People with small gardens want the grass kept short without walking behind a machine. We sell garden tools online and need a battery-powered robotic lawn mower for lawns up to 500 m². It travels by courier as one parcel, ready to run. Owners must be able to change blades, battery and wheels with hand tools instead of sending it back. It stays outdoors all season in sun, rain and wet clippings.

It works with our present charging station, whose signal wire marks the lawn's edge. The station gives 1.5 A through two sprung strips on the mower's right. They press with up to 10 N on flat contacts 26 mm wide, 146 mm above the ground and 75 mm apart between centres along the direction of travel.

Our plant builds garden and household appliances. It has presses, machining, casting, moulding, welding, painting and electronics lines, and the usual suppliers of motors, cells, rubber, springs, extrusions and fasteners.

| Target | Limit |
|---|---|
| Yearly volume | 20,000 |
| Factory cost | 150 euros, to sell at 450 |
| Length x width x height | 600 x 450 x 260 mm |
| Mass with battery | 10 kg |
| Cutting width | at least 160 mm |
| Uncut strip beside the right flank | at most 35 mm |
| Cutting height | 35 to 50 mm or wider, steps of 10 mm or less |
| Slope | 30 % |
| Supply, average draw, mowing time | 18 V, 45 W, 1.1 h |
| Lifting force at the carrying hold | 170 N |
| Height control, if turned by hand | withstands 3 N m |
| Push on the stop control | 150 N |
| Protection | IP44 |
| Safety | EN 50636-2-107; blades stop within 2 s |
| Drop in the parcel | 0.8 m |

# The design

**What the lawn asks for**

I start with the area. At 0.32 m/s and a cut of about 180 mm, the mower sweeps 0.32 × 0.18 × 3600 × 1.1 = 228 m² on a charge. Five 18650 cells in series give 18 V × 2.9 Ah = 52 Wh, which lasts 1.16 h at 45 W. Refilling at the station's 1.5 A takes 1.9 h, so three rounds fit into a day and sweep about 680 m². A roaming path crosses itself, so a 500 m² lawn is covered over a few days and not in one. That keeps grass short, and the area needs no larger pack.

For the slope I take the mass limit of 10 kg. At 30 % the weight pulls back with 28 N, and rolling in grass costs about 14 N more. On two wheels of 102.5 mm radius that is 42 × 0.1025 / 2 = 2.2 N m each. A 42 mm planetary gear motor of about 130:1, rated 2.5 N m at 30 rpm with a 5 N m peak, covers it.

**Getting the blades to the edge**

Two driven rear wheels steer by their difference in speed, and one caster carries the nose. A disc on the centre line would be the obvious layout, but on a 400 mm body it leaves about 110 mm uncut on each side. I put the disc 96 mm to the right instead. Its blades reach 89.5 mm from its axis, which leaves 29 mm to the outermost point of the right flank. The circle passes about 11 mm in front of the right tyre at the highest setting, so a larger disc would have to move forward. Ahead, the caster's swivelling wheel stays about 27 mm clear.

Three loose stainless blades hang on a PA6-GF30 disc, each on one shoulder screw. The motor drives the disc directly: 0.2 N m at 2,800 rpm is 59 W. A belt would let the motor sit elsewhere, but it adds pulleys, bearings and a wear part. Because the disc lies so near the flank, a slatted PP guard runs under its outer side and moves with it.

**Changing the cut**

A motorised height setting costs a fourth drive, and the 150 euros rule it out. A hand dial turns an acetal drum with a helical ramp, and an arm of the motor carrier rests on the ramp. On the motor's own axis, 30 mm of ramp and a dial 22 mm tall would stand on the carrier, whose top reaches 196 mm, and nearly use up the height limit. So the dial stands beside the motor.

The carrier slides on one 8 mm rod in two plastic bushes, 56 mm apart between centres. Its weight hangs about 50 mm from the rod. It would jam only above a friction of 56 / (2 × 50) = 0.56, and dry bushes run near 0.2. A second rod in a slot only stops rotation.

The ramp rises 30 mm in 300 degrees at 22 mm radius, a slope of 0.26, so friction alone may not hold it. About 1.2 kg on it pushes back with 12 × 0.26 × 22 = 69 N mm. A sprung ball in notches 0.55 mm deep holds about 140 N mm, and clicks every 5 mm. If someone forces the dial with 3 N m, its ribs meet a block on the deck at 36 mm radius with 83 N, about 2 MPa in shear, and the drum sees none of it.

**A housing that opens at the axle**

A deep tub with a lid would need the wheel shafts threaded through holes in its sides. I split the housing in the plane of the axle instead, so each finished drive drops in from above. Its mount carries an O-ring that both halves close on. A 3.4 mm foam cord seals the rim in 2.3 mm of room, squeezed by 32 %, under twelve screws. A rubber bellows closes the gap round the moving cutter motor.

At 20,000 a year, all large pieces are injection moulded, with draft and walls of 3 to 3.5 mm. The body's outer mouldings are ASA, which stands sunlight. Motor mounts and carrier are PA6-GF30 for stiffness, with bored or reamed seats where bearings and bushes go. Wheel bodies are PP-GF30 with TPU tyres moulded on. Flat metal is stamped. The disc's hub is turned, since it must run true.

**Knocks and couriers**

A floating shell with its own sensors feels obstacles gently, but it needs mounts and springs. The cost limit decides for a fixed nose, with collisions read from the wheel motors' current. A 10 kg mower at 0.32 m/s carries 0.51 J. Stopped in 5 mm with rising force, that peaks near 200 N. A key ties the red comb to the nose, so both take the knock.

For the parcel I assume one wheel lands with 1,000 N. A 0.8 m drop brings 8.8 × 9.81 × 0.8 = 69 J, so if that wheel takes it all, the packing must give way by more than 69 mm. It isn't designed yet. The 6001 bearing sits 38.5 mm from the tread's middle, which puts 227 MPa into the 12 mm shaft there. Where the two flats begin, 20 mm from the middle, it is up to 270 MPa at the flats' corners. Hardened and tempered 42CrMo4 yields above 650 MPa, and the gear motor's order must name such a steel. A 10 mm shaft at the bearing would see 392 MPa. At the 5 N m peak, the flats press on the wheel's bore with about 30 MPa at their edges. PP-GF30 bears about 80 MPa, and about 50 in summer heat.

**Stopping and lifting**

The red stop button moves 3 mm on a spring, from 5.7 to 9.1 N. Two steel pins guide it in tubes 46.5 mm long, so a push on its very end locks only above a friction of 46.5 / (2 × 37) = 0.63. A 150 N push goes through its rim into the deck. A magnet in the button acts on two Hall sensors. One holds a run line up, and a press or a broken wire drops it and makes all three motor bridges brake without the processor. When the nose is lifted, the caster drops 8 mm and its magnet tells the nose board.

The carrying hold is a pocket under the tail. Its roof bears on ribs of the deck, so the lift doesn't hang on the grip's screws. If the two tail screws alone carried 170 N, each would see 85 N.

**Cables, assembly, service**

Most looms run inside the housing to one main board. Only the display cable and the charge lead tie top to tub, and both are long enough to stand the top beside it. Caster, drives, cutter, main board and nose board go into the tub. The deck is built with skirt, stop button, display and contacts. It is lowered over the fitted wheels and screwed from below. Disc, guard, dial, shell, grip and battery follow. Owners reach the battery through four screws, the blades through one each, and the left wheel through its cap and nut. The skirt covers the front of the right wheel, so grip, shell and skirt come off before that one slides out.

**Against the brief**

- Volume: met by moulding and stamping.
- Cost: not costed; a priced parts list has to come before release. The fixed nose, hand dial, direct-driven disc and identical drives serve it.
- Size: met, 540 x 400 x 230 mm. Mass: met, 8.8 kg.
- Cutting width: met, 179 mm. Uncut strip: met, 29 mm.
- Cutting height: met, 30 to 60 mm in 5 mm steps.
- Slope: torque met; grip on wet grass to be tested.
- 18 V: met. 45 W and 1.1 h: a new pack suffices at 45 W with 5 % to spare, which ageing will use up, so the pack must get cells of about 3.5 Ah (63 Wh); the draw is to be tested.
- 170 N, 3 N m and 150 N: load paths worked out above; to be tested.
- IP44, wet clippings, the safety standard, the 2 s stop and the parcel drop: to be tested.
- Station contacts: met, 26 mm wide, 75 mm apart, 146 mm high. 10 N at the tip, 10 mm out, bends the brass with 23 MPa; it yields above 75.
- Signal wire: not shown. Its coils belong on the nose board and have yet to be drawn and tried.

Some weak spots remain. Changing the right wheel takes hand tools only, but much longer than the left. One housing screw lies over the disc, so disc and guard come off before the housing opens. At the top setting the shield clears the tub by only 1.5 mm, so the tolerances between them must be summed. The guard should stay off the blades up to about 110 N, an estimate still to be tested. The wheels have no holding brake, only shorted windings, so the mower may creep on a slope. That stays open: the creep at 30 % must be worked out from the motor's data, and a brake added if it rolls on. The motor straps' screw holes leave about 1.7 mm to the outside of the tub. The small cover on the hatch closes a blind seat.

design.py (build123d, millimetres) builds the pieces and their assembly, and ends with product, the parts list, where each made piece names the folder of its shop programs. Its other words: bodies: what moves as one, the first standing still; joins: how the copies of a body hold; joints: a tree, each at 0 in the pose drawn; holds_by: the pair that keeps a setting, or hand, or load; lifted: off the floor for this move; stops: copies that meet at the end of a range; couples: gears, screws, belts and cables; followers: pushed along until they touch; rolls: how it runs on the floor; springs: their two ends; cables: drawn only; order: each copy with the way it comes from, and how far; show: about six seconds of the product at work; along: threaded on before the wire is fixed; slings: cloth or cord fast to two bodies; yearly: how many are made in a year; spec: the ratings, loads, sizes and flows of such a product; drives: what moves each axis; tools: tool points with their payload; unit: two parts of one bought reducer or screw. Part 1 of 4:

FILE: design.py
"""The origin lies on the ground under the rear axle; +x points to the tail, +y to the mower's right."""

import functools
import math

from build123d import *


# Mouldings
WALL, TUB_WALL = 3.0, 3.5
RIB = 2.2
DRAFT = 1.0
RIB_DRAFT = 0.6
GAP = 0.3  # between neighbouring mouldings
PILOT, CLEAR, BOSS_R = 3.1, 4.3, 4.2  # for 3.9 thread-forming screws
SMALL_PILOT, SMALL_CLEAR, SMALL_BOSS_R = 2.3, 3.2, 3.2  # for 2.9 thread-forming screws
BUSH_D, BUSH_LENGTH, BUSH_FLANGE_D, BUSH_FLANGE, BUSH_PLAY = 10, 10, 15, 1, 0.06  # flanged plastic bush for an 8 mm rod, in a 10 H7 seat
CLIP_T, CLIP_LUG, CLIP_BACK, CLIP_GROOVE_D, CLIP_GROOVE = 0.8, 3.2, 1.5, 7.6, 0.9  # circlip DIN 471 for an 8 mm shaft
HOOK_WIDTH, HOOK_T, HOOK_BARB, HOOK_TIP = 6, 1.8, 0.6, 2.5  # snap hooks of the caps
PRY_NOTCH = (2, 4)  # takes a screwdriver's blade

# Drive wheels; along a wheel's axis, 0 is the middle of its tread
WHEEL_R = 102.5
AXLE_Z = WHEEL_R
WHEEL_Y = 160.5
TREAD_HALF = 21.5
TREAD_R, RIM_R, FACE_R = 93.5, 88.5, 83
LUGS, LUG_PHASE, LUG_CHAMFER = 24, 4, 3.5
SPOKES = 5
WHEEL_ANGLE = -88
POCKET_DEPTH, POCKET_DRAFT, POCKET_WALL, POCKET_BLEND = 7, 10, 2.8, 1.2
SPOKE_SLOT = [(27, -9.9, 3), (71.5, -5.5, 3), (71.5, 5.5, 3), (27, 9.9, 3)]
SPOKE_WINDOW = [(29, 0, 3), (65, -32, 3), (80, 0, 60), (65, 32, 3)]
CAP_R, CAP_HEIGHT, CAP_SEAT_R = 22, 3, 19
NUT_SEAT, HUB_END, HUB_R, CAP_HOOK_R = 8.5, -22.5, 8.5, 18.4
SHAFT_D, SHAFT_END_D, SHAFT_FLATS = 12, 10, 8  # the driven end is thinner than the seal's lip
CONE_AT, CONE_ANGLE, FLATS_AT = -23, 20, -20  # the cone leads the seal on and seats the wheel
HUB_SQUEEZE = 0.15  # the nut draws the wheel this far onto the cone, then its washer meets the shaft's shoulder

# Drive units; along their axis, 0 is the gearbox's flange
FLANGE_Y = 100
GEAR_RATIO = 130
GEAR_R, GEAR_LENGTH, DRIVE_LENGTH = 21, 45, 86
GEAR_FLANGE_R, GEAR_FLANGE, GEAR_BOLT_R = 30, 5, 26
BEARING_AT, BEARING_WIDTH, BEARING_SEAT, SEAL_AT, MOUNT_END = 18, 8, 27.98, 28, 37  # 6001 bearing and 12 x 22 x 7 seal
MOUNT_R, MOUNT_FLAT, MOUNT_GROOVE_R, NOTCH_R = 33, 30.5, 28.1, 30  # O-ring 56 x 2.5
MOUNT_GROOVE = (18.2, 22.2)
SADDLE_Y, STRAP_Y = 103, 45
STRAP_WIDTH, STRAP_T, STRAP_SCREW, STRAP_END, STRAP_Z = 20, 1.5, 30, 36, 97
STRAP_PILOT = 9.5  # ends past the screw's tip and short of the trough's skin

# Housing: tub and deck meet in the plane of the axle. Plans are corners (x, y, radius)
SPLIT_Z = AXLE_Z
SIDE_Y, BULKHEAD_X, TAIL_X = 122, 46, 98
RIM_FRONT = [(-121, SIDE_Y, 12), (-146, 147, 25), (-238, 147, 25), (-275, 104, 20), (-366, 86, 50), (-400, 34, 40), (-400, -52, 40), (-368, -96, 45), (-215, -SIDE_Y, 200)]
RIM = [(BULKHEAD_X, SIDE_Y, 0), *RIM_FRONT, (BULKHEAD_X, -SIDE_Y, 0)]
TAIL = [(58, -SIDE_Y, 30), (TAIL_X, -80, 45), (TAIL_X, 80, 45), (58, SIDE_Y, 30)]
TONGUE, CORD_D, CORD_ROOM, LIP = 1.5, 3.4, 2.3, 2  # rim seal
GROOVE_Z = SPLIT_Z - TONGUE - CORD_ROOM
CHANNEL_Z = GROOVE_Z - 2.5
TUB_DRAFT, PAN_INSET, TRAY_Z = 7, 2.4, 93
FLOOR_FRONT, FLOOR_REAR = (-370, 91), (-40, 64)
PAN_END_X, BAND_DROP = -41, 8
RIDGE_Z = 87  # between the battery box and the trough
FLOOR_RECESS = [(-10, -100, 0), (-10, 180, 0), (-292, 180, 0), (-292, 68, 8), (-358, 58, 25), (-368, -58, 30), (-200, -84, 0), (-199, -100, 0)]
WELL = [(-262, 175, 0), (-262, 24, 45), (-160, 24, 40), (-72, 72, 25), (-72, 175, 0)]
WELL_DRAFT = 35
TROUGH_R, COLLAR_R, COLLAR_Y = 36.5, 41, (89, 111)
FIN_YS, SHORT_FIN_YS, FIN_Z = (-57, -17, 23, 63), (-77, -37, 3, 43, 83), 56
POT, POT_R, POT_Z, POT_TOP = (57, -88), 21, 61, 126
FLOOR_RIB_XS, FLOOR_RIB_YS, FLOOR_RIB_Z = (-300, -266, -232, -200, -150, -112, -75), (-48, 30), 95.5
CASTER_RING_R, TROUGH_RECESS = 34, ((5, -3), (7, 12))
WELL_RING, WELL_RING_R, WELL_RIB_YS, WELL_RELIEF = (-120, 92), 24, (80, 104), 1.5
VENT, VENT_D = (-51, 17), 9
TALL_EARS = [(-338, -109.7, 80), (-267, -121.8, 80), (-140, -130.5, 90), (-330, 101.8, 281), (-274, 118, 319)]  # x, y, direction to the wall
SKIRT_EARS = [*TALL_EARS, (-128, 141, 225)]  # the last lies over the disc and holds the skirt alone
WELL_EAR = (-178, 155.5, 270)  # closes the rim over the cutter, and is reached with guard and disc off
SHORT_EARS = [(-408.5, -10, 0), (-60, -130.5, 90), (-96, 130.5, 270), (-60, 130.5, 270), WELL_EAR]
GATE_TAB, GATE_TAB_SIZE = (-195, 153.5), (12, 15)  # tub and deck are filled through a tab beside that ear
TAIL_EARS = [(56, 104, 180), (56, -58, 180)]
EAR_TOP, EAR_MIDDLE = 126, 114  # a tall ear takes a screw at each end, and its two pilots meet between their tips

# Battery bay and hatch
BOX = [(-194, -135, 0), (-36, -135, 0), (-36, 2, 3), (-194, 2, 26)]
BOX_Z, BAY_TOP = 60, 90
BAY = [(-170, -91, 6), (-57, -91, 6), (-57, -18, 6), (-170, -18, 6)]
HATCH = [(-187, -109, 20), (-41, -109, 20), (-41, 0, 20), (-187, 0, 20)]
HATCH_SCREWS = [(x, y) for x in (-167, -60) for y in (-102, -7)]
COVER_AT, COVER_SIZE = (-113.5, -47), (68, 28)
COVER_SCREWS = [(COVER_AT[0] + dx, -38) for dx in (-24, 24)]
COVER_SEAT_Z, GASKET_T, GASKET_ROOM, GASKET_EDGES = 57.6, 2, 1.4, (5.8, 1.4)
PAD_SIZE, PAD_CORNER, PAD_T, PAD_APART, PAD_Z = (14, 14), 2, 4, (78, 52), 61  # a small foam pad under each corner of the pack, close to the hatch's screws
HATCH_RIB_XS, HATCH_RIB_YS, HATCH_RIB_Z = (-157, -124, -90), (-70, -50), 62.2
RIBBON_WIDTH, RIBBON_T, RIBBON_END, RIBBON_PLEAT = 15, 0.3, 18, 40  # the pleat pulls out to a loop that lifts the pack
BATTERY_AT, BAY_RIB_YS = (-106.5, -54.5, 64), (-83, -27)
BAY_PLUG, PLUG_SIZE, PLUG_PANEL, PLUG_ENDS = (-163, -71), (6.9, 12.8), 2.3, (-14, 11)  # Micro-Fit 3.0 panel plug with its mate
PACK_SIZE, CELL_PITCH, CELLS = (97, 71, 26), 18.6, 5  # five 18650 cells in a case

# Deck
DECK_Z, HOOD_Z, TAIL_CHAMFER = 163, 120, 7
DECK_PROFILE = [(-420, 60, 0), (120, 60, 0), (120, DECK_Z, 0), (-320, DECK_Z, 60), (-360, 150, 60), (-420, 117, 0)]
HAUNCH = [(-75, 106, 0), (42, 106, 30), (80, 64, 0), (130, 64, 0), (130, 140, 0), (-75, 140, 0)]
HAUNCH_PROFILE = [(-85, 140, 0), (104, 140, 0), (104, 160, 0), (50, 173, 60), (10, 179, 0), (-85, 184, 0)]
DECK_RIBS = [((-375, -90), (-375, 80), 128), ((-322, -110), (-322, 100), 149), ((-284, -115), (-284, 110), 150), ((-256, -120), (-256, 140), 150), ((-226, -125), (-226, 25), 148),
             ((-365, -92), (-55, -92), 148), ((-392, -20), (-213, -20), 151), ((-375, 58), (-256, 58), 151)]  # from, to, height of the edge
GRIP = [(49, -49, 1), (63, -49, 2), (63, -62, 2), (94, -62, 2), (94, 78.5, 41), (78, 95.5, 2), (49, 95.5, 1)]
GRIP_Z, GRIP_POCKET, GRIP_TOP, GRIP_SCREWS = 121, (63.5, 7, 21, 96), 148, [(86, y) for y in (-12, 6, 24)]
POD = [(-209, -80, 18), (-76, -80, 18), (-76, 14, 18), (-209, 14, 18)]
POD_Z, POD_Y, FOIL_T = 203, -33, 0.25
FOIL = [(-200, -68, 11), (-132, -68, 4), (-132, 2, 4), (-200, 2, 11)]
DIGITS_AT, DIGITS_SIZE = (-174, POD_Y), (19, 50)
KEYS = [(-144, POD_Y + 16 * (k - 1.5)) for k in range(4)]
KEY_HOLE, KEY_HEIGHT = 14, 19.5  # the foil flexes over each hole
STOP_X, STOP_SIZE, STOP_R = -106, (40, 74), 15
STOP_FLOOR, STOP_TRAVEL, STOP_TOP = 194.5, 3, 213
STOP_POST, STOP_BOSS_R, STOP_PIN_D, STOP_PIN_HEAD, STOP_KNURL = 25, 4.3, 5, (8, 1.5), 10
STOP_SEAT_D, STOP_CORE_D, STOP_PIN_TIP = 4.9, 4.4, 209  # the pins' seats are cored, then drilled
STOP_CEILING, STOP_MAGNET_X, STOP_MAGNET = STOP_TOP - 2.5, STOP_X - 10.5, (8, 5)
STOP_GUIDE, STOP_BORE, STOP_WAY_D = (147.5, 194), 5.3, 12  # long enough that a push on the bar's very end doesn't cock it
CHIMNEY_TOP = 207  # the guides' mouths lie higher than the pod's top, so rain stays out of them
DOME, DOME_R, DOME_Z, DOME_TILT = (-192, 87), 57.5, 213, 4
DIAL, DIAL_R, DIAL_SEAT_Z, DIAL_TOP = (-111, 78), 43, 207, 229
CAP_WELL_R, DIAL_FLOOR, DIAL_WALL, DIAL_HOOK_R, JOURNAL_TOP, KEY_Z = 18.5, 221, 2.5, 18.1, 218, 210.5
DIAL_FOOT, DIAL_FOOT_R = (-108, 73.5), 50
POD_BLEND, TURRET_BLEND = 4, 8
BARREL_AT, BARREL_R, WAIST_R, BARREL_Y = (6, 140), 42, 26, (-61, 55)
RAIN_PINS, PIN_D, PIN_LENGTH, PIN_FOOT = [(82, 39), (82, 48)], 3, 17, DECK_Z - 13
PIN_PAD, PIN_PAD_T = (12, 20), 1
PIN_COLLAR, PIN_SEAT_Z = (4.6, 1.5), DECK_Z - 9
CHARGE_HOLE, RAIN_HOLE, GROMMET_D = (-272, 76), (80, 111.5), 12  # (x, y) and (y, z); a lead's plug passes through
BUZZER, BUZZER_D, BUZZER_DEPTH, BUZZER_GROOVE = (-12, -85), 16, 15, 1.15  # M16 x 1 and O-ring 16 x 1.5, under the shell
WIRE_D, WIRE_APART = 1.8, 3

# Shell
SHELL_PLAN = [(-60, -182), (-120, -182), (-180, -182), (-236, -181), (-275, -177), (-307, -166), (-335, -151), (-366, -128), (-391, -106), (-409, -83), (-423, -58), (-431, -30), (-434, 0),
              (-431, 27), (-419, 54), (-399, 86), (-375, 118), (-348, 147), (-320, 167), (-280, 175), (-220, 176), (-140, 176), (-60, 176)]
SHELL_FOOT, SHELL_LEAN = 66, 1.6
NOSE_START, NOSE_ROUNDING = -395, [(50, 0), (95, 1), (140, 15), (185, 33), (230, 50)]  # height, and how far the nose falls back there
# x, left crease (y, z), left ridge (y, z), height of the middle, right ridge (y, z), right crease (y, z)
SHELL_ROWS = [(-445, (-70, 98), (-30, 111), 111, (28, 111), (70, 100)),
              (-420, (-84, 114), (-40, 131), 131, (38, 131), (82, 121)),
              (-391, (-108, 128), (-55, 148), 148, (53, 149), (104, 139)),
              (-342, (-144, 145), (-79, 171), 170, (78, 173), (148, 157)),
              (-281, (-171, 157), (-102, 190), 184, (101, 190), (170, 170)),
              (-220, (-177, 164), (-114, 196), 189, (111, 196), (172, 170)),
              (-150, (-178, 167), (-118, 197), 190, (115, 197), (172, 169)),
              (-74, (-178, 166), (-118, 195), 188, (117, 195), (174, 166)),
              (10, (-178, 156), (-108, 187), 178, (108, 187), (178, 156)),
              (60, (-178, 142), (-92, 179), 172, (92, 179), (178, 142)),
              (105, (-178, 126), (-72, 170), 168, (72, 170), (178, 126))]
SHELL_TAIL = [(-100, -124, 0), (46, -124, 40), (96, -70, 12), (96, 70, 12), (46, 124, 40), (-100, 124, 0)]
SHELL_TAIL_Z = DECK_Z + GAP
SHELL_LEFT_EDGE = [(-460, 104, 0), (-402, 104, 20), (-366, 68, 16), (-274, SHELL_FOOT, 16), (-212, 144, 30), (-100, 151, 0)]
SHELL_RIGHT_EDGE = [(-460, 104, 0), (-427, 104, 6), (-415, 127, 6), (-314, 127, 6), (-296, 164, 6), (-262, 164, 0), (-260, 161, 0), (-100, 161, 0)]
WINDOW = [(-226, -87, 22), (-66, -87, 22), (-44, -68, 15), (51, -66, 8), (51, 60, 8), (4, 66, 20), (-48, 62, 12), (-100, 96, 0), (-226, 60, 0)]
RAIN_NOTCH = [(105, 10, 0), (105, 63, 0), (72, 55, 5), (72, 20, 5)]
COLLAR_TOP, COLLAR_LEAN = 210, 29
HUMP = [(44.5, 0), (44.5, 9), (36, 24)]  # over each end of the barrel: radius, and distance from that end
TAIL_STRIP, TAIL_STRIP_RISE = [(44, -67, 0), (110, -70, 0), (110, 70, 0), (44, 61, 0)], 1.2
TOWER_POSTS, TOWER_Z = [(-150, -146), (-302, -130), (-293, 124)], 160  # the shell is screwed on from below, outside the sealed housing: through towers on the skirt
HOOD_POSTS, HOOD_POST_Z = [(80, -50), (62, 70)], 156  # and through cups in the hood
LATCHES, NOSE_LATCH, LATCH_Z = [(-274, -148), (-316, 131)], (-410, 20), 116

# Skirt: stations round its outline (x, y), each with four rings (inset, z) above the band
SKIRT_Z, BAND_Z, SKIRT_TOP = 47, 64, EAR_TOP + WALL
CHIN_X, CHIN_ANGLE = -270, 1.4  # ahead of here the band climbs toward the nose
LEFT_FLANK, LEFT_BEND = [(2, 65), (5, 109), (15, 126), (17, SKIRT_TOP)], [(5, 65), (8, 94), (15, 117), (20, SKIRT_TOP)]
COVERED, NOSE = [(7.5, 65), (8.5, 86), (10.5, 112), (24, SKIRT_TOP)], [(5, 65), (8, 88), (12, 104), (30, SKIRT_TOP)]
RIGHT_FRONT, RIGHT_FLANK = [(0.8, 66), (2, 105), (6, 111), (40, SKIRT_TOP)], [(0.8, 66), (2, 106), (7, 113), (48, SKIRT_TOP)]
SKIRT_STATIONS = [((-95, -184.5), LEFT_FLANK), ((-135, -184.5), [(2.5, 65), (5.5, 105), (15, 124), (17.5, SKIRT_TOP)]), ((-185, -184.5), [(3.5, 65), (6.5, 99), (15, 121), (18.5, SKIRT_TOP)]),
                  ((-236, -184), LEFT_BEND), ((-276, -180), COVERED), ((-308, -169), COVERED), ((-337, -154), COVERED), ((-368, -131), COVERED), ((-393, -108), COVERED),
                  ((-412, -85), COVERED), ((-426, -59), [(7, 65), (8.5, 87), (11.5, 107), (27, SKIRT_TOP)]), ((-434, -30), NOSE), ((-437, 0), NOSE), ((-435, 28), [(3, 65), (8, 96), (12.5, 104), (32, SKIRT_TOP)]),
                  ((-425, 57), [(1, 66), (2.5, 103), (7, 109), (34, SKIRT_TOP)]), ((-408, 88), RIGHT_FRONT), ((-387, 121), RIGHT_FRONT), ((-364, 152), RIGHT_FRONT), ((-343, 178), RIGHT_FRONT),
                  ((-318, 198), RIGHT_FLANK), ((-282, 207), RIGHT_FLANK), ((-235, 209), RIGHT_FLANK), ((-170, 209.5), RIGHT_FLANK), ((-100, 210), RIGHT_FLANK), ((-30, 210), RIGHT_FLANK)]
SKIRT_END = [(-470, 20, 0), (-45, 20, 0), (-48, 96, 35), (-92, 140, 0), (-470, 140, 0)]
SKIRT_EDGE = [(-470, SKIRT_Z, 0), (-126, SKIRT_Z, 0), (-114, 35, 0), (-30, 35, 0)]
FOOT = [(-122, 195, 0), (-48, 195, 0), (-48, 215, 4), (-112, 215, 4), (-122, 208, 0)]
ARCH = [(-126, 20, 0), (20, 20, 0), (20, 220, 0), (-123.5, 220, 113)]
ARCH_PLAN = [(-135, 126.5, 0), (3, 126.5, 0), (3, 148, 0), (-30, 163, 20), (-52, 185.5, 20), (-135, 185.5, 0)]
ARCH_LIP, ARCH_CHAMFER = 6, 10
ARCH_EDGE = [(-107, 10, 0), (30, 10, 0), (30, 172, 0), (-45, 152, 0), (-103, 133, 0)]
RED_PANEL = [(-470, 20, 0), (-169, 20, 0), (-171, 73, 8), (-196, 102, 14), (-470, 102, 0)]
PANEL_TOP, COMB_START_Y, COMB_END_X = 102, 33, -312
COMB_Z, COMB_RECESS, COMB_TOWER_R, COMB_FIN_YS = 53, 4.5, 7.6, [45 + 15.5 * k for k in range(9)]
COMB_FIN_LENGTHS = [12, 14, 14, 36, 42, 42, 42, 34, 16]
COMB_BACK = [(-417, 25), (-392, 78), (-362, 90), (-334, 112), (-318, 140), (-304, 176), (-304, 215)]
COMB_LUG = [(-316, 184, 0), (-303, 188, 2), (-303, 199.6, 1), (-316, 193.6, 0)]  # backs the strip's front end
COMB_SCREWS, STRIP_SCREWS = [(-403, 68), (-323, 176)], [(-290, 191), (-248, 194), (-208, 194)]
COMB_RIBS = [(-37, 12, 18), (-62, 19, 44)]  # a rib crosses each of the comb's bosses: its direction inward, and the reach of its edge and of its root
NOSE_FLANGE, NOTCH_CORNER = [(-440, 30.5), (-415, 30.5)], 6  # the flange backs the nose's edge beside the comb
COMB_KEY, COMB_KEY_SIZE, COMB_KEY_TOP = (-423.5, 32.5), (3.6, 9), 57.5  # stands in a slot of that flange, so that nose and comb take a knock together
TAB_WIDTH, TAB_REACH, GUSSET_T = 14, 12, 2.2  # the strip's tabs reach inward past their screws
GUSSET = [(-TAB_REACH, PANEL_TOP - 1), (-TAB_REACH, 95), (-1, 84), (6, 68), (13, 49), (20, 49), (20, PANEL_TOP - 1)]  # from the screw outward, and height; clear of shield and guard
TOOTH_YS, TOOTH_DEPTH = [-24 + 8 * k for k in range(6)], 4
HOLDER_LIP, LIP_SLOPE = [(-261, 155, 0), (-261, 195, 6), (-222, 195, 6), (-205, 182, 4), (-131, 182, 6), (-131, 155, 0)], [(161, SKIRT_TOP), (202, 113)]
LEFT_UPSTAND, RIGHT_UPSTAND = [(-250, -162.5), (-112, -165.5)], [(-290, 159.2), (-106, 159.2)]

# Charging contacts
CONTACT_XS, CONTACT_Z, CONTACT_TIP_Y = (-235, -160), 146, 203
HOLDER_Y, HOLDER_FACE_Y = 161, 178
HOLDER = [(-258, 130.5, 9), (-134, 130.5, 9), (-134, 160, 9), (-258, 160, 9)]
HOLDER_LOBE, LOBE_Y = [(-254, 131.8, 4), (-209, 131.8, 2), (-209, 141, 2), (-254, 141, 4)], 191
HOLDER_SCREWS = [(-207, 149), (-188, 149)]
CONTACT_WIDTH, CONTACT_T, CONTACT_CORNER = 26, 1, 5
CONTACT_TAB_Y, CONTACT_TAB, CONTACT_TAB_WIDTH, CONTACT_SCREW, CONTACT_NECK = 170, 10, 8, 6, 3.5
TAG_T, TAG_BEND, TAG_EYE = 0.3, 4.5, 6  # M3 solder tag

# Cutter, drawn at its highest setting; heights are above the ground
CUTTER = (-182, 96)
CUT_Z, LIFT = 60, 30
BLADE_SIZE, BLADE_HOLE, BLADE_HOLES_APART, BLADE_R, BLADES = (35, 18, 0.8), 5.3, 13, 65, 3
BLADE_ANGLE, BLADE_BEVEL = 40, 22
DISC_R, DISC_Z, DISC_CENTRE_Z = 72, 61.3, 66.3
HUB_PLATE_D, HUB_PLATE_T, HUB_PLATE_HOLE, HUB_BOLT_R = 47, 1.5, 4.5, 17
HUB_FLANGE_D, HUB_FLANGE, HUB_PILOT_D, HUB_PILOT, HUB_LENGTH, HUB_BORE = 44, 6, 20, 2.5, 13, 8
HUB_BOSS_D, HUB_RECESS_D, HUB_RECESS = 16, 15.5, 2.2  # the recess takes the circlip that the hub hangs on
INSERT_D, INSERT_HOLE, INSERT_LENGTH = 5.7, 5.6, 8.1  # heat-set insert M4; its 6.3 knurl melts into the hole's wall and is drawn plain
SET_ANGLE, SET_LENGTH, SPINDLE_FLAT = 60, 16, 3.5  # an M4 set screw in the flange bears on the spindle's flat
HUB_Z, HUB_CHAMFER = DISC_CENTRE_Z + WALL, 0.4
SHIELD_Z, CUP_Z, MOTOR_Z, CARRIER_TOP = 80, 83, 86, 196
MOTOR_R, MOTOR_LENGTH, MOTOR_BOLT_R, SPINDLE_D = 25, 62, 18, 7.98
CUP_R, WELL_COLLAR_R, WELL_COLLAR_Z = 28.6, 33.5, 109
MOTOR_GROOVE, MOTOR_GROOVE_DEPTH = (22.7, 24.7), 1.15  # O-ring 46 x 1.5
ROD_R, ROD_ANGLES, ROD_D, ROD_LENGTH, ROD_FOOT = 50, (323, 186), 8, 115, 88.5  # the first guides the carrier, beside the cam's follower; the second only keeps it from turning
SLEEVE, SLEEVE_R, FORK_SLOT, FORK_DEPTH = 64, 7.4, (11, 8.25), 8
BELLOWS_R, BELLOWS_FOLDS, BELLOWS_WALL, CUFF, CUFF_WALL = (32.5, 39.5), 5, 1.2, 9, 1.5
CAM_R, CAM_Z, RAMP_TOP, DIAL_SWEEP, CLICKS = 22, 124, 160, 300, 7
FOLLOWER_R, JOURNAL_R, JOURNAL_FLATS, CAM_FLOAT = 3.5, 5.5, 8, 0.8
CAM_BORE, PIVOT_HEIGHT = 11.2, 40  # the pivot holds the cam upright until the deck is on
JOURNAL_GROOVE_D, JOURNAL_GROOVE = 13.3, (207.8, 210.2)  # O-ring 11 x 1.5
DETENT_R, DETENT_ANGLE, DETENT_FLOOR, DETENT_MOUTH, DETENT_BALL, DETENT_DEPTH = 30, 0, 187, 208.4, 6, 0.55
DIAL_STOP_RS, DIAL_STOP_ANGLES = (34.5, 38), (261, 279)
SHIELD = [(-280, 134, 8), (-246, 80, 40), (-225, 30, 45), (-140, 30, 45), (-104, 100, 30), (-104, 190, 8), (-280, 190, 8)]
SHIELD_RIB_Z = 91.5
GUARD = [(-294, 140, 5), (-100, 140, 5), (-100, 174, 5), (-111, 199, 8), (-294, 196, 12)]
GUARD_Z, GUARD_RIB_Z, GUARD_POSTS = 49, 43, [(-269, 148), (-268, 182), (-115, 180)]
GUARD_STRUT = [(-105.8, 153), (-105.8, 172)]  # props the guard's rear edge against the shield, behind the blades' circle
GUARD_RIBS, GUARD_CROSS_RIBS = [(-290, -102, 141.5), (-260, -102, 151), (-260, -102, 168), (-260, -124, 183.5)], [(-200, 168), (-142.5, 168), (-104, 168)]  # from x, to x, y; and x, to y
GUARD_SLOTS = [(-258, -209, 158), (-191, -151, 160), (-134, -108, 160), (-258, -183, 176), (-170, -128, 176), (-258, -128, 190)]  # from x, to x, y

# Caster; heights are above the ground
SWIVEL, TRAIL, CASTER_R, CASTER_HALF = (-347, 14), 28, 40, 25
STEM_D, STEM_BEND, STEM_ARM_Z, STEM_SIDE, STEM_TOP = 8, 12, 76, 36, 127
CASTER_FACE, CASTER_BEARING_WIDTH, CASTER_SEAT = 18, 5, 15.92  # 688 bearing
AXLE_SPACER, AXLE_WASHER, AXLE_SHORT = 2.5, (4.3, 12, 1), 0.5  # the screw clamps washer, spacers and inner rings against a circlip; the axle ends short of them
CASTER_DROP, TOWER_TOP, COLLAR_Z, THRUST_RING = 8, 119, 90, (8.06, 14, 1)  # the nose rests on the lower bush's flange, a shim and a circlip
CHAMBER_R, CAP_SCREW, CAP_WALL, HOLDER_HEIGHT, STEM_TAP, STEM_DRILL = 13, 21, 3, 7.2, 10, 13

# Boards: outline (x0, y0, x1, y1), height of the underside and screws
BOARD_T, BOARD_CORNER = 1.6, 3
MAIN_BOARD, MAIN_Z, MAIN_SCREWS = (-122, -90, 36, 40), 128, [(-112, -80), (-112, -28), (29, -72), (29, 28)]
NOSE_BOARD, NOSE_Z, NOSE_SCREWS = (-328, -64, -292, 76), 118, [(-300, -30), (-300, 48)]
DISPLAY_BOARD, DISPLAY_Z, DISPLAY_SCREWS = (-202, -72, -86, 6), 181.4, [(-194, -64), (-194, -2), (-134, -67), (-134, 1)]
BOARD_WAY, BOARD_WAY_D = (0, 0), 20  # the drive motors' leads come up through the main board
SOCKETS = {"left": (-2, -28, 90), "right": (-2, 26, 90), "cutter": (-112, 8, 270), "battery": (-114, -45, 270), "charge": (-116, -16, 0), "display": (-88, -84, 0), "nose": (-88, -73, 0)}  # x, y, turn
POD_SOCKETS, POD_SOCKET_TURN = {"display": (-92, POD_Y), "rain": (-92, POD_Y + 28), "buzzer": (-92, POD_Y - 28)}, 90  # under the display board
NOSE_SOCKET = (-308, -42)

# Springs: outside diameter, wire, active coils, free length
STOP_SPRING, DETENT_SPRING = (6.4, 0.7, 10, 21), (5.6, 0.7, 12, 22)


def polar(centre, r, angle):
    return centre[0] + r * math.cos(math.radians(angle)), centre[1] + r * math.sin(math.radians(angle))


def heading(a, b):
    """The direction from a to b in plan, in degrees."""
    return math.degrees(math.atan2(b[1] - a[1], b[0] - a[0]))


def rise(run, angle):
    return run * math.tan(math.radians(angle))


def rectangle(centre, size, r=0.0):
    return [(centre[0] + a * size[0] / 2, centre[1] + b * size[1] / 2, r) for a, b in ((-1, -1), (1, -1), (1, 1), (-1, 1))]


def floor_z(x):
    """Height of the tub's sloping underside."""
    return FLOOR_FRONT[1] + (x - FLOOR_FRONT[0]) * (FLOOR_REAR[1] - FLOOR_FRONT[1]) / (FLOOR_REAR[0] - FLOOR_FRONT[0])


RODS = [polar(CUTTER, ROD_R, a) for a in ROD_ANGLES]
ROD_SEATS = [DIAL_SEAT_Z - WALL, DOME_Z + rise(RODS[1][1] - DOME[1], DOME_TILT) - 4.5]
SLEEVE_FOOT = CARRIER_TOP - SLEEVE
SOCKET_TOP = SLEEVE_FOOT - BUSH_FLANGE - LIFT - 0.5
SHELL_POSTS = [(at, TOWER_Z) for at in TOWER_POSTS] + [(at, HOOD_POST_Z) for at in HOOD_POSTS]
PADS = [(x, y) for x, y, _ in rectangle(BATTERY_AT, PAD_APART)]
THRUST_Z = COLLAR_Z + CLIP_T + THRUST_RING[2]
CASTER_SEATS = (THRUST_Z + BUSH_FLANGE, TOWER_TOP - BUSH_FLANGE)
AXLE_CLIP_Y = CASTER_FACE + AXLE_SPACER
SPINDLE_CLIP_Z = HUB_Z - HUB_PILOT + HUB_RECESS - CLIP_T
CLOSING_EARS = TALL_EARS + SHORT_EARS + TAIL_EARS
CAM_ANGLE = heading(DIAL, CUTTER)
FOLLOWER = polar(DIAL, CAM_R, CAM_ANGLE)
DETENT = polar(DIAL, DETENT_R, DETENT_ANGLE)
CAP_SCREWS = [polar(SWIVEL, CAP_SCREW, a) for a in (90, 270)]
DETENT_RING_Z = DIAL_SEAT_Z + 2
DETENT_Z = DETENT_RING_Z + DETENT_DEPTH - DETENT_BALL / 2
AXLE_END, CASTER_SHOULDER = AXLE_SHORT - AXLE_CLIP_Y, CASTER_FACE - CASTER_BEARING_WIDTH
DETENT_FITTED = DETENT_Z - math.sqrt((DETENT_BALL / 2) ** 2 - (DETENT_SPRING[0] / 2 - DETENT_SPRING[1]) ** 2) - DETENT_FLOOR
SHAFT_END = WHEEL_Y - FLANGE_Y + NUT_SEAT - HUB_SQUEEZE
STOP_FITTED = STOP_CEILING - STOP_FLOOR
STRAP_SCREWS = [(a * STRAP_SCREW, b * STRAP_Y) for b in (-1, 1) for a in (-1, 1)]
STOP_POSTS = [(STOP_X, POD_Y + s * STOP_POST) for s in (-1, 1)]


# Forms that the mouldings are built from


def outline(corners, z=0.0, inset=0.0):
    """The closed outline through corners (x, y, radius) at height z, drawn in by inset."""
    points = [Vector(x, y, z) for x, y, _ in corners]
    turning = math.copysign(1, sum(a.X * b.Y - b.X * a.Y for a, b in zip(points, points[1:] + points[:1])))
    bends = []
    for k, (point, (_, _, r)) in enumerate(zip(points, corners)):
        come, go = (point - points[k - 1]).normalized(), (points[(k + 1) % len(points)] - point).normalized()
        angle = math.atan2(come.cross(go).Z, come.dot(go))
        left = Vector(-(come + go).Y, (come + go).X, 0).normalized()
        corner = point + left * (turning * inset / math.cos(angle / 2))
        r = r and max(r - inset * turning * math.copysign(1, angle), 0.4)
        reach = r * math.tan(abs(angle) / 2)
        bends.append((corner - come * reach, corner + left * math.copysign(r / math.cos(angle / 2) - r, angle), corner + go * reach, r))
    edges = []
    for (start, middle, end, r), after in zip(bends, bends[1:] + bends[:1]):
        if r:
            edges.append(Edge.make_three_point_arc(start, middle, end))
        edges.append(Edge.make_line(end, after[0]))
    return Wire(edges)


def mirrored(corners, side):
    return [(x, side * y, r) for x, y, r in corners]


def stepped(corners, levels):
    """A solid through one plan at several levels (z, inset)."""
    return Solid.make_loft([outline(corners, z, inset) for z, inset in levels], ruled=True)


def tapered(corners, z0, z1, draft=DRAFT, inset=0.0):
    """A drafted prism: the plan, drawn in by inset, lies at z0 and narrows toward z1."""
    if not draft:
        return Solid.extrude(Face(outline(corners, z0, inset)), (0, 0, z1 - z0))
    return stepped(corners, [(z0, inset), (z1, inset + rise(abs(z1 - z0), draft))])


def across(corners, y0, y1, inset=0.0, draft=0.0):
    """A side profile (x, z, radius), run across the mower from y0 to y1."""
    return Plane.XZ * tapered(corners, -y0, -y1, draft, inset)


def turned(profile, at=(0, 0, 0), inset=0.0):
    """A profile (r, z) or (r, z, radius), revolved about the upright through at."""
    corners = [(*p, 0)[:3] for p in profile]
    return Pos(*at) * Solid.revolve(Plane.XZ * Face(outline(corners, 0, inset)), 360, Axis.Z)


def post(at, r, z0, z1, draft=RIB_DRAFT):
    """A round post or hole of radius r at z0, narrowing toward z1."""
    return turned([(0, z0), (r, z0), (r - rise(abs(z1 - z0), draft), z1), (0, z1)], at[:2])


def boss(at, tip, root, r=BOSS_R):
    """A screw boss of radius r at its tip, widening toward its root."""
    return post(at, r, tip, root, -RIB_DRAFT)


def pilot(at, mouth, floor, d=PILOT, draft=RIB_DRAFT, lead=0.4):
    """A cored hole with a lead-in at its mouth."""
    way, r = math.copysign(1, floor - mouth), d / 2
    return turned([(0, mouth - way * 0.2), (r + lead + 0.2, mouth - way * 0.2), (r, mouth + way * lead), (r - rise(abs(floor - mouth) - lead, draft), floor), (0, floor)], at[:2])


def seat(at, mouth, floor, d, lead=0.4):
    """A parallel bore with a lead-in, for a shaft, rod or bush."""
    return pilot(at, mouth, floor, d, 0, lead)


def through_seat(at, z0, z1, d):
    """A parallel bore with a lead-in at each end."""
    return seat(at, z0, z1, d).fuse(seat(at, z1, z0, d)).clean()


def hole(at, d, z0, z1):
    return post(at, d / 2, z0, z1, 0)


def rib(a, b, root, tip, thick=RIB):
    """A drafted rib from a to b in plan, of that thickness at its root."""
    along = Vector(b[0] - a[0], b[1] - a[1])
    plan = rectangle((along.length / 2, 0), (along.length, thick))
    return Pos(*a[:2]) * Rot(0, 0, math.degrees(math.atan2(along.Y, along.X))) * tapered(plan, root, tip, RIB_DRAFT)


def clip_groove(z):
    """What a circlip's groove takes from an 8 mm shaft, from z upward."""
    return turned(rectangle((CLIP_GROOVE_D / 2 + 1, z + CLIP_GROOVE / 2), (2, CLIP_GROOVE)))


def hooks(r, root, catch):
    """Two snap hooks, r to either side, that hang from root and catch under that level; both ramps let go."""
    tip = catch - HOOK_TIP
    profile = [(r - HOOK_T, root), (r - HOOK_T + 0.3, tip), (r - 0.3, tip), (r + HOOK_BARB, catch - HOOK_BARB - 0.3), (r + HOOK_BARB, catch - HOOK_BARB), (r, catch), (r, root)]
    hook = across([(*p, 0) for p in profile], -HOOK_WIDTH, HOOK_WIDTH) & tapered(rectangle((r, 0), (10, HOOK_WIDTH)), root, tip - 1)
    return [Rot(0, 0, angle) * hook for angle in (90, 270)]


def hook_slots(r, z0, z1):
    """Room for both hooks to pass and to bend."""
    return [tapered(rectangle((0, side * (r - 1.2)), (HOOK_WIDTH + 0.6, 2.5)), z0, z1, 0) for side in (-1, 1)]


def on_axle(profile, x=0.0, z=AXLE_Z):
    """A profile (r, y), revolved about a line across the mower."""
    return Pos(x, 0, z) * Rot(-90, 0, 0) * Rot(0, 0, -90) * turned(profile)


def radial(centre, r, angle, z):
    """A plane that faces outward, r from an upright axis."""
    return Plane((*polar(centre, r, angle), z), x_dir=(0, 0, 1), z_dir=polar((0, 0), 1, angle))


def drawn_in(points, insets):
    """Points of an outline that runs from the left flank round the nose, each moved inward by its inset."""
    moved = []
    for k, (point, inset) in enumerate(zip(points, insets)):
        along = (Vector(points[min(k + 1, len(points) - 1)]) - Vector(points[max(k - 1, 0)])).normalized()
        moved.append(Vector(point) + Vector(along.Y, -along.X) * inset)
    return moved


def horseshoe(points, insets, heights, back=()):
    """A closed wire: a spline through the points, drawn in and raised, and straight lines home through back."""
    knots = [0.0]
    for a, b in zip(points, points[1:]):
        knots.append(knots[-1] + math.dist(a, b))
    curve = [p + Vector(0, 0, z) for p, z in zip(drawn_in(points, insets), heights)]
    home = [curve[-1], *(Vector(*p, heights[-1]) for p in back), curve[0]]
    return Wire([Edge.make_spline(curve, parameters=knots), *(Edge.make_line(a, b) for a, b in zip(home, home[1:]))])


def flank(points, levels, back=()):
    """A solid inside a spline outline, through levels (z, inset)."""
    return Solid.make_loft([horseshoe(points, [inset] * len(points), [z] * len(points), back) for z, inset in levels], ruled=True)


# The white shell. Bodies take t, the depth under the outer face: 0 is the skin, WALL the room inside


def shell_section(row, t):
    """A cross-section of the top: a shoulder on each side, and a sunken middle between two ridges."""
    x, left_crease, left_ridge, middle, right_ridge, right_crease = row
    k = SHELL_ROWS.index(row)
    before, after = SHELL_ROWS[max(k - 1, 0)], SHELL_ROWS[min(k + 1, len(SHELL_ROWS) - 1)]
    sink = t * math.hypot(1, (after[3] - before[3]) / (after[0] - before[0]))
    shoulders = []
    for (yc, zc), (yr, zr) in ((left_crease, left_ridge), (right_crease, right_ridge)):
        width, drop, on = yc - yr, zr - zc, 1.5
        end = Vector(x, yr + on * width - math.copysign(0.7 * t, yc), zr - drop * (0.2 * on + 0.8 * on**2) - sink)
        shoulders.append([Vector(x, yr, zr - sink), Vector(x, yr + on * width / 2, zr - 0.1 * on * drop - sink), end])
    left, right = shoulders
    span = right[0].Y - left[0].Y
    valley = [Vector(x, left[0].Y + f * span, middle - sink + dz) for f, dz in ((0.08, -2), (0.2, -2), (0.5, 2), (0.8, -2), (0.92, -2))]
    base = [right[2], Vector(x, right[2].Y, 20), Vector(x, left[2].Y, 20), left[2]]
    return Wire([Edge.make_bezier(*left[::-1]), Edge.make_bezier(left[0], *valley, right[0]), Edge.make_bezier(*right), *(Edge.make_line(a, b) for a, b in zip(base, base[1:]))])


def shell_collar(t):
    """The bank that rises round the dome and the dial on their right side."""
    foot = 150
    cones = [post(at, r + rise(COLLAR_TOP - foot, COLLAR_LEAN) - 1.2 * t, foot, top - t, COLLAR_LEAN) for at, r, top in ((DOME, DOME_R + 5, COLLAR_TOP), (DIAL, DIAL_R + 3, COLLAR_TOP - 4))]
    slope = Plane((DOME[0] - DOME_R, DOME[1], COLLAR_TOP - 1.1 * t), z_dir=(0.05, -0.38, 0.92)) * tapered(rectangle((0, 0), (700, 700)), 0, -200, 0)
    return cones[0].fuse(cones[1]) & slope


@functools.cache
def shell_body(t):
    tip = min(x for x, _ in SHELL_PLAN)
    shares = [max(0, (x - NOSE_START) / (tip - NOSE_START)) ** 1.5 for x, _ in SHELL_PLAN]
    sides = Solid.make_loft([horseshoe(SHELL_PLAN, [t + rise(z - SHELL_FOOT, SHELL_LEAN) + share * back for share in shares], [z] * len(shares)) for z, back in NOSE_ROUNDING])
    tail = tapered(SHELL_TAIL, 150 - t, 225, DRAFT, t)
    top = Solid.make_loft([shell_section(row, t) for row in SHELL_ROWS])
    humps = [on_axle([(0, end), *((r - t, end + side * dy) for r, dy in HUMP), (0, end + side * HUMP[-1][1])], *BARREL_AT) for side, end in zip((-1, 1), BARREL_Y)]
    strip = Pos(0, 0, TAIL_STRIP_RISE) * top & tapered(TAIL_STRIP, 165, 190, 5, t)
    return (top.fuse(shell_collar(t)).fuse(*humps, strip) & sides.fuse(tail)).clean()


def shell_trims(t):
    """What the shell's lower edge, the arches, the dome, the dial and the rain pins take away, grown by t."""
    blades = [tapered(rectangle(at, (16, 6)), LATCH_Z + t, 170, 0) for at in LATCHES]
    edges = [across([*edge, (-100, 10, 0), (-460, 10, 0)], 0, side * 250, -t).cut(*blades) for side, edge in ((-1, SHELL_LEFT_EDGE), (1, SHELL_RIGHT_EDGE))]
    arches = [across(ARCH, side * (124.7 - t), side * 250, -2 - t) for side in (-1, 1)]
    tail = tapered(rectangle((-52, 0), (368, 270)), 10, SHELL_TAIL_Z + t, 0)
    blend_foot = Face(turret_section(*blend_levels(TURRET_BLEND, -1 - t)[0]))
    towers = [post(DOME, DOME_R + 4 + t, 150, 220, 2), dial_cone(-2 - t, 215), turret_blend(-1 - t), Solid.extrude(blend_foot, (0, 0, -2))]
    return [*edges, *arches, tail, *haunches(-GAP - t), *towers, tapered(RAIN_NOTCH, 150, 190, 3, -1 - t)]


def shell_window(t):
    """The opening round the pod and the barrel, grown by t; its lip reaches down to the deck."""
    return tapered(WINDOW, 200, SHELL_TAIL_Z - 2, 3, -1 - t)


def shell_top(at):
    """Height of the shell's outer face over a point of the plan."""
    return max(point.Z for point, _ in shell_body(0).find_intersection_points(Axis((*at, 0), (0, 0, 1))))


def make_shell():
    with BuildPart() as room:
        add(shell_body(WALL))
        add([shell_window(WALL), *(boss(at, z, 205) for at, z in SHELL_POSTS)], mode=Mode.SUBTRACT)
        add([rib((x - 6, y), (x + 6, y), 185, LATCH_Z + 1, 3.2) for x, y in LATCHES], mode=Mode.SUBTRACT)
        add(rib(polar(NOSE_LATCH, 6, 90), polar(NOSE_LATCH, 6, 270), 140, LATCH_Z + 1, 2.4), mode=Mode.SUBTRACT)
    with BuildPart() as shell:
        add(shell_body(0))
        add(room.part, mode=Mode.SUBTRACT)
        add(shell_window(0), mode=Mode.SUBTRACT)
        for trim in shell_trims(0):
            add(trim, mode=Mode.SUBTRACT)
        add([boss(at, z, z + 10) for at, z in SHELL_POSTS])
        add([pilot(at, z, shell_top(at) - WALL - 0.3) for at, z in SHELL_POSTS], mode=Mode.SUBTRACT)
    return shell.part


# The skirt with its two wheel arches, the comb and the side strip

SKIRT_LINE = [at for at, _ in SKIRT_STATIONS]


def chin(x):
    return rise(max(0, CHIN_X - x), CHIN_ANGLE)


def nose_x(y):
    """Where the skirt's outline crosses y."""
    line = horseshoe(SKIRT_LINE, [0] * len(SKIRT_LINE), [0] * len(SKIRT_LINE))
    return min(point.X for point in line.intersect(Plane.XZ.offset(-y)))

def skirt_profile(x, rings, t):
    """The rings (inset, z) of the station at x, from below the band to the top plate, at depth t."""
    points = [Vector(-0.6, 25), Vector(0.6, BAND_Z + chin(x)), Vector(rings[0]) + Vector(0, chin(x)), *map(Vector, rings[1:]), Vector(200, SKIRT_TOP)]
    ways = [(b - a).normalized() for a, b in zip(points, points[1:])]
    inward = [Vector(w.Y, -w.X) for w in ways]
    moved = [p + (m + n) * (t / (1 + m.dot(n))) for p, m, n in zip(points[1:], inward, inward[1:])]
    return [(t - 0.6, 25 - t), *((p.X, p.Y) for p in moved)]


def arch_body(t, side):
    """One wheel arch: a roof over the tyre, a chamfered wall inboard and a lip outboard."""
    roof = Plane.XZ * stepped(ARCH, [(-side * (122 + 0.4 * t), t + ARCH_CHAMFER + 4), (-side * (138 + 0.4 * t), t), (-side * 195, t)])
    plan = mirrored([(x + 1.05 * t * (x > 0), y, r) for x, y, r in ARCH_PLAN], side)
    return roof & tapered(plan, 20, 225, 0.7, t)


def wheel_rooms(t):
    """The room of both wheels under the arches, grown by t."""
    rooms = [across(ARCH, side * 140, side * outer, ARCH_LIP - t) for side, outer in ((-1, 200), (1, 187.5))]
    return [*rooms, across(ARCH_EDGE, -200, 187.4, -t)]


@functools.cache
def skirt_body(t):
    profiles = [skirt_profile(x, rings, t) for (x, _), rings in SKIRT_STATIONS]
    rings = [horseshoe(SKIRT_LINE, *zip(*ring), back=[(-30, 100), (-95, -100)]) for ring in zip(*profiles)]
    body = Solid.make_loft(rings, ruled=True) & across(SKIRT_END, -200, 230, t)
    foot = stepped(FOOT, [(30 - t, t), (41 - 0.4 * t, t + 0.3), (48 - 0.4 * t, t + 6.3)])
    return body.fuse(foot).fuse(arch_body(t, -1)).fuse(arch_body(t, 1)).clean()


def red_panel(t):
    """The notch in the skirt that comb and strip fill, grown by t."""
    foot, edge = SKIRT_Z - 40, COMB_START_Y - 1
    front = [(edge, foot, 0), (edge + rise(PANEL_TOP - foot, DRAFT), PANEL_TOP, NOTCH_CORNER), (240, PANEL_TOP, 0), (240, foot, 0)]
    return across(RED_PANEL, 0, 230, -t) & Plane.YZ * tapered(front, -500, -100, 0, -t)


def skirt_trims(t):
    edges = [across([(-470, SKIRT_Z + chin(-470), 0), (CHIN_X, SKIRT_Z, 0), (-30, SKIRT_Z, 0), (-30, 0, 0), (-470, 0, 0)], -230, 189, -t), across([*SKIRT_EDGE, (-30, 0, 0), (-470, 0, 0)], 189, 230, -t)]
    return [*edges, *wheel_rooms(t), red_panel(t)]


def skirt_towers(t):
    """The hollow towers that carry the shell."""
    return [post(at, 8 - t, EAR_TOP + 1 - 2 * bool(t), TOWER_Z - t * WALL / 2.4, DRAFT) for at in TOWER_POSTS]


def nose_slot():
    """Takes the shell's front tongue."""
    return tapered(rectangle(NOSE_LATCH, (3.2, 13)), LATCH_Z - 2, SKIRT_TOP + 1)


def comb_rib(at, toward, edge, root):
    """Ties a boss of the comb to the skirt's wall, and runs out under its top."""
    profile = across([(-root, PANEL_TOP, 0), (edge, PANEL_TOP, 0), (root, SKIRT_TOP, 0), (-root, SKIRT_TOP, 0)], -WALL, WALL)
    return Location((*at, 0), (0, 0, toward)) * (profile & rib((-root, 0), (root, 0), SKIRT_TOP, PANEL_TOP, 2.8))


def make_skirt():
    with BuildPart() as room:
        add(skirt_body(WALL))
        add([boss(at, PANEL_TOP, SKIRT_TOP) for at in COMB_SCREWS + STRIP_SCREWS], mode=Mode.SUBTRACT)
        add([comb_rib(at, *sizes) for at, sizes in zip(COMB_SCREWS, COMB_RIBS)], mode=Mode.SUBTRACT)
        add(rib(*NOSE_FLANGE, SKIRT_TOP, SKIRT_Z, 3.4).cut(tapered(rectangle(COMB_KEY, COMB_KEY_SIZE), COMB_KEY_TOP + GAP, SKIRT_Z - 1, -4)), mode=Mode.SUBTRACT)
        add([rib((x, y - TAB_REACH), (x, y + 20), SKIRT_TOP, PANEL_TOP, 2.8) for x, y in STRIP_SCREWS], mode=Mode.SUBTRACT)
        add([tapered(rectangle(at, (28, 14), 2), SKIRT_TOP, 119) for at in LATCHES], mode=Mode.SUBTRACT)
        add([tapered(rectangle(at, (23, 9), 1), 118, EAR_TOP) for at in LATCHES])
    with BuildPart() as skirt:
        add(skirt_body(0))
        add([rib(*LEFT_UPSTAND, EAR_TOP, 156, 3.2), rib(*RIGHT_UPSTAND, EAR_TOP, 168, 3.6)])
        add(room.part, mode=Mode.SUBTRACT)
        add(skirt_towers(0))
        add([*skirt_towers(2.4), *(hole(at, CLEAR, TOWER_Z - WALL - 1, TOWER_Z + 1) for at in TOWER_POSTS)], mode=Mode.SUBTRACT)
        add(tapered(RIM, 110, 150, 0, -1.5), mode=Mode.SUBTRACT)
        for trim in skirt_trims(0):
            add(trim, mode=Mode.SUBTRACT)
        # A row of teeth under the nose, and a low lip round the contact holder's foot
        for y in TOOTH_YS:
            x, edge = nose_x(y) + 0.3, SKIRT_Z + chin(nose_x(y))
            add(tapered(rectangle((x + WALL / 2 - 0.3, y), (WALL - 1, 3)), edge + 1, edge - TOOTH_DEPTH, 3))
        slope = Plane.YZ * tapered([*((y, z - 1.5, 0) for y, z in LIP_SLOPE), *((y, z + 1.8, 0) for y, z in LIP_SLOPE[::-1])], -270, -120, 0)
        add(slope & tapered(HOLDER_LIP, 110, 135).cut(tapered(HOLDER_LIP, 136, 109, DRAFT, 2.2)))
        add([hole(ear, CLEAR, EAR_TOP - 1, SKIRT_TOP + 1) for ear in SKIRT_EARS], mode=Mode.SUBTRACT)
        add([pilot(at, PANEL_TOP, PANEL_TOP + 10.6) for at in COMB_SCREWS + STRIP_SCREWS], mode=Mode.SUBTRACT)
        add([tapered(rectangle(at, (12, 2.8)), EAR_TOP - 1, SKIRT_TOP + 1, 0) for at in LATCHES] + [nose_slot()], mode=Mode.SUBTRACT)
        slots = [(x, z, CLEAR) for x, z in HOLDER_SCREWS] + [(x, CONTACT_Z - 10, 10) for x in CONTACT_XS]
        add([across([(x - w / 2, z - w / 2, w / 2.1), (x + w / 2, z - w / 2, w / 2.1), (x + w / 2 + 0.5, 175, 0), (x - w / 2 - 0.5, 175, 0)], 150, 165) for x, z, w in slots], mode=Mode.SUBTRACT)
    return skirt.part


def make_side_strip():
    with BuildPart() as room:
        add(flank(SKIRT_LINE, [(SKIRT_Z - 2, WALL), (PANEL_TOP + 2, WALL + 2)]))
        for x, y in STRIP_SCREWS:
            add(tapered(rectangle((x, y + 20 - TAB_REACH), (TAB_WIDTH, 40)), PANEL_TOP - WALL, PANEL_TOP + 3), mode=Mode.SUBTRACT)
            for side in (-1, 1):
                middle = x + side * (TAB_WIDTH - GUSSET_T - 0.2) / 2
                profile = Plane.YZ * tapered([(y + dy, z, 0) for dy, z in GUSSET], middle - 2, middle + 2, 0)
                add(profile & rib((middle, y - TAB_REACH + 0.1), (middle, y + 21), PANEL_TOP - 1, SKIRT_Z, GUSSET_T), mode=Mode.SUBTRACT)
    with BuildPart() as strip:
        add(flank(SKIRT_LINE, [(SKIRT_Z, 0), (PANEL_TOP + 1, 2)]))
        add(room.part, mode=Mode.SUBTRACT)
        add(strip_field(0), mode=Mode.INTERSECT)
        add([hole(at, CLEAR, PANEL_TOP - 4, PANEL_TOP + 1) for at in STRIP_SCREWS], mode=Mode.SUBTRACT)
    return strip.part


def strip_field(t):
    """The strip's share of the red panel, seen from the side."""
    rear = [(x - 2 * GAP, z, r) for x, z, r in RED_PANEL[1:4]]
    return across([(COMB_END_X + GAP, 20, 0), *rear, (COMB_END_X + 1.5, PANEL_TOP, 0)], 150, 230, t)


def comb_field(z):
    """The comb's share of the plan, narrowing up and down from its parting line."""
    return tapered([(-460, COMB_START_Y + GAP, 0), (COMB_END_X, COMB_START_Y + GAP, 0), (COMB_END_X, 230, 0), (-460, 230, 0)], COMB_Z, z, RIB_DRAFT)


def comb_towers(t):
    return [post(at, COMB_TOWER_R - t, COMB_Z - 4 * bool(t), PANEL_TOP - WALL * bool(t)) for at in COMB_SCREWS]


def comb_edge_x(y):
    """Where the skirt's outline crosses y on the right of the nose."""
    (x0, y0), (x1, y1) = next(pair for pair in zip(SKIRT_LINE, SKIRT_LINE[1:]) if pair[0][1] <= y < pair[1][1])
    return x0 + (x1 - x0) * (y - y0) / (y1 - y0)


def comb_wall(levels):
    """The comb's wall through levels (z, inset): it lies back between the fins, whose tips follow the skirt's outline."""
    backs = [COMB_RECESS * (COMB_FIN_YS[0] < y < COMB_FIN_YS[-1] + 10) for _, y in SKIRT_LINE]
    return Solid.make_loft([horseshoe(SKIRT_LINE, [inset + back for back in backs], [z] * len(backs)) for z, inset in levels], ruled=True)


def make_comb():
    back, noses = [(*p, 0) for p in COMB_BACK], [comb_edge_x(y + 1.5) for y in COMB_FIN_YS]
    with BuildPart() as comb:
        add(comb_wall([(COMB_Z - WALL, 0.2), (COMB_Z, 0), (PANEL_TOP, 1.6)]))
        add([stepped(rectangle((nose + 8, y), (16, 3)), [(COMB_Z, 0), (PANEL_TOP - 8, 0.5)]) for nose, y in zip(noses, COMB_FIN_YS)])
        add(comb_wall([(COMB_Z + 0.5, 4), (PANEL_TOP + 1, 3.5)]), mode=Mode.SUBTRACT)
        add(tapered([*back, (-200, 215, 0), (-200, 25, 0)], COMB_Z - 5, COMB_Z + 0.5, 0), mode=Mode.SUBTRACT)
        add(comb_field(PANEL_TOP + 1).fuse(comb_field(40)), mode=Mode.INTERSECT)
        for nose, y, length in zip(noses, COMB_FIN_YS, COMB_FIN_LENGTHS):
            add(stepped(rectangle((nose + length / 2, y), (length, 3)), [(COMB_Z, 0), (SKIRT_Z - 2.5, 0.3)]))
        add([*comb_towers(0), tapered(COMB_LUG, COMB_Z, COMB_Z - WALL)])
        add(stepped(rectangle(COMB_KEY, COMB_KEY_SIZE), [(COMB_Z - WALL, 0.1), (COMB_Z, 0), (COMB_KEY_TOP, GAP)]))
        # The front tower has a full foot where it passes the floor's edge, and the rear one a heel that bears on the skirt's rib
        (front, rear), (toward, reach, _) = COMB_SCREWS, COMB_RIBS[-1]
        add([post(front, COMB_TOWER_R, COMB_Z, COMB_Z - WALL), rib(rear, polar(rear, reach, toward), COMB_Z, PANEL_TOP, WALL)])
        add(comb_towers(2.4), mode=Mode.SUBTRACT)
        add([hole(at, CLEAR, PANEL_TOP - 4, PANEL_TOP + 1) for at in COMB_SCREWS], mode=Mode.SUBTRACT)
    return comb.part


# The deck


def turret_section(z, t):
    f = (DIAL_SEAT_Z - z) / (DIAL_SEAT_Z - 150)
    centre = [a + f * (b - a) for a, b in zip(DIAL, DIAL_FOOT)]
    return Wire.make_circle(DIAL_R + 0.5 + f * (DIAL_FOOT_R - DIAL_R - 0.5) - t, Plane((*centre, z), x_dir=(-1, 0, 0)))


def dial_cone(t, top=DIAL_SEAT_Z):
    """The turret under the dial: upright on the right, flaring to the left and rear."""
    return Solid.make_loft([turret_section(z, t) for z in (150 - abs(t), top)], ruled=True)


def blend_levels(r, t):
    """Levels (z, inset) along a blend of radius r from the deck's roof into a wall, at depth t."""
    return [(DECK_Z + r - dz - 0.3, dr - r + 0.3) for dr, dz in (polar((0, 0), r + t, angle) for angle in (80, 45, 10))]


def turret_blend(t):
    return Solid.make_loft([turret_section(z, inset) for z, inset in blend_levels(TURRET_BLEND, t)])


def barrel(t):
    """The ribbed barrel over the drive motors, with a waist in its middle."""
    y0, y1, r = BARREL_Y[0] + t, BARREL_Y[1] - t, BARREL_R - t
    middle = sum(BARREL_Y) / 2
    half = [(WAIST_R - t, 6 + 0.6 * t), (r, 14 + 0.6 * t)]
    for y in (25, 36, 47) * (t == 0):
        half += [(r, y - 1.6), (r - 1.4, y - 0.8), (r - 1.4, y + 0.8), (r, y + 1.6)]
    half += [(r, y1 - middle - 2), (r - 24, y1 - middle + 1), (0, y1 - middle + 1)]
    return on_axle([*((a, middle + b) for a, b in half), *((a, middle - b) for a, b in half[::-1])], *BARREL_AT)


def stop_outline():
    return rectangle((STOP_X, POD_Y), STOP_SIZE, STOP_R)


def haunches(t):
    """The deck rises along both sides of the tail, up to the shell's edge."""
    return [tapered(mirrored(HAUNCH, side), 150, 190, 3, t) & across(HAUNCH_PROFILE, -150, 150, t) for side in (-1, 1)]


def dome(t):
    """The dome over the cutter motor; its crown leans to the left, and the dial bites into it."""
    crown = turned([(0, -70), (DOME_R + 12, -70), (DOME_R + 12, -18 - 1.4 * t), (DOME_R - 3.5 - 0.4 * t, -2 - t, 8 - t), (0, -t)])
    wall = post(DOME, DOME_R + 2 - t, 150, 225, 2)
    return (wall & Location((*DOME, DOME_Z), (DOME_TILT, 0, 0)) * crown).cut(post(DIAL, DIAL_R + 1 + t, DIAL_SEAT_Z - t, 230, -DRAFT))


@functools.cache
def deck_body(t):
    foot, knee, top = SPLIT_Z - TONGUE - t, DECK_Z - 9, DECK_Z + 25
    chamfered = [(x - TAIL_CHAMFER * (top - knee) / (DECK_Z - knee), y, r) for x, y, r in TAIL]
    levels = [(TAIL, foot), (TAIL, knee - 0.4 * t), (chamfered, top - 0.4 * t)]
    box = Solid.make_loft([outline([*RIM_FRONT, *tail], z, t + rise(z - SPLIT_Z, DRAFT)) for tail, z in levels], ruled=True) & across(DECK_PROFILE, -200, 200, t).fuse(*haunches(t))
    pod = stepped(POD, [(150, t - 2.5), (POD_Z - 4 - 0.4 * t, t), (POD_Z - t, 0.4 * t + 3.5)])
    drain = tapered(rectangle((STOP_X, POD[0][1] - 5), (10, 13)), POD_Z + 5, 182 - t, 2, -t)
    recess = tapered(stop_outline(), POD_Z + 5, STOP_FLOOR - t, DRAFT, -0.7 - t)
    spout = tapered(rectangle((STOP_X, POD[0][1] + 4), (3, 16)), POD_Z + 5, STOP_FLOOR - t, 2, -t)  # empties the button's recess
    towers = [tower & tapered(RIM, SPLIT_Z, 230, DRAFT, t) for tower in (dome(t), dial_cone(t, DIAL_SEAT_Z - t))]
    blends = [Solid.make_loft([outline(POD, z, inset - 1.8) for z, inset in blend_levels(POD_BLEND, t)]), turret_blend(t) & tapered(RIM, SPLIT_Z, 230, DRAFT, t)]
    return box.fuse(pod.cut(drain, recess, spout), *towers, barrel(t)).fuse(*blends).clean()


def hood_trim(t):
    """Behind the bulkhead the deck is a hood, open below: the carrying grip."""
    trim = across([(BULKHEAD_X + 0.4, 80, 0), (120, 80, 0), (120, HOOD_Z, 0), (BULKHEAD_X + 10, HOOD_Z, 6), (BULKHEAD_X + 0.4, SPLIT_Z + 2, 0)], -140, 140, -t)
    return trim if t else trim.cut(*(tapered(rectangle((x - 5, y), (21, 11), 5), 90, 130, 0) for x, y, _ in TAIL_EARS))


def mount_notch():
    """Where the side walls drop into the grooves of the motor mounts."""
    inner, outer = (FLANGE_Y + y for y in MOUNT_GROOVE)
    half = [(MOUNT_R + 0.4, inner - 4), (MOUNT_R + 0.4, inner + 0.1), (NOTCH_R, inner + 0.1), (NOTCH_R, outer - 0.1), (MOUNT_R + 2, outer - 0.1), (MOUNT_R + 2, outer + 15), (0, outer + 15), (0, inner - 4)]
    return [on_axle([(r, side * y) for r, y in half]) for side in (-1, 1)]


def saddles(root, reach):
    """Ribs that hold the mounts by their flats; root is the level that they grow from."""
    ribs = []
    for side in (-1, 1):
        y = side * SADDLE_Y
        flats = across(rectangle((0, AXLE_Z), (90, 2 * MOUNT_FLAT)), y - 5, y + 5) & on_axle([(0, y - 6), (MOUNT_R, y - 6), (MOUNT_R, y + 6), (0, y + 6)])
        ribs.append(rib((-reach, y), (reach, y), root, SPLIT_Z + math.copysign(9, root - SPLIT_Z), 3.2).cut(flats))
    return ribs
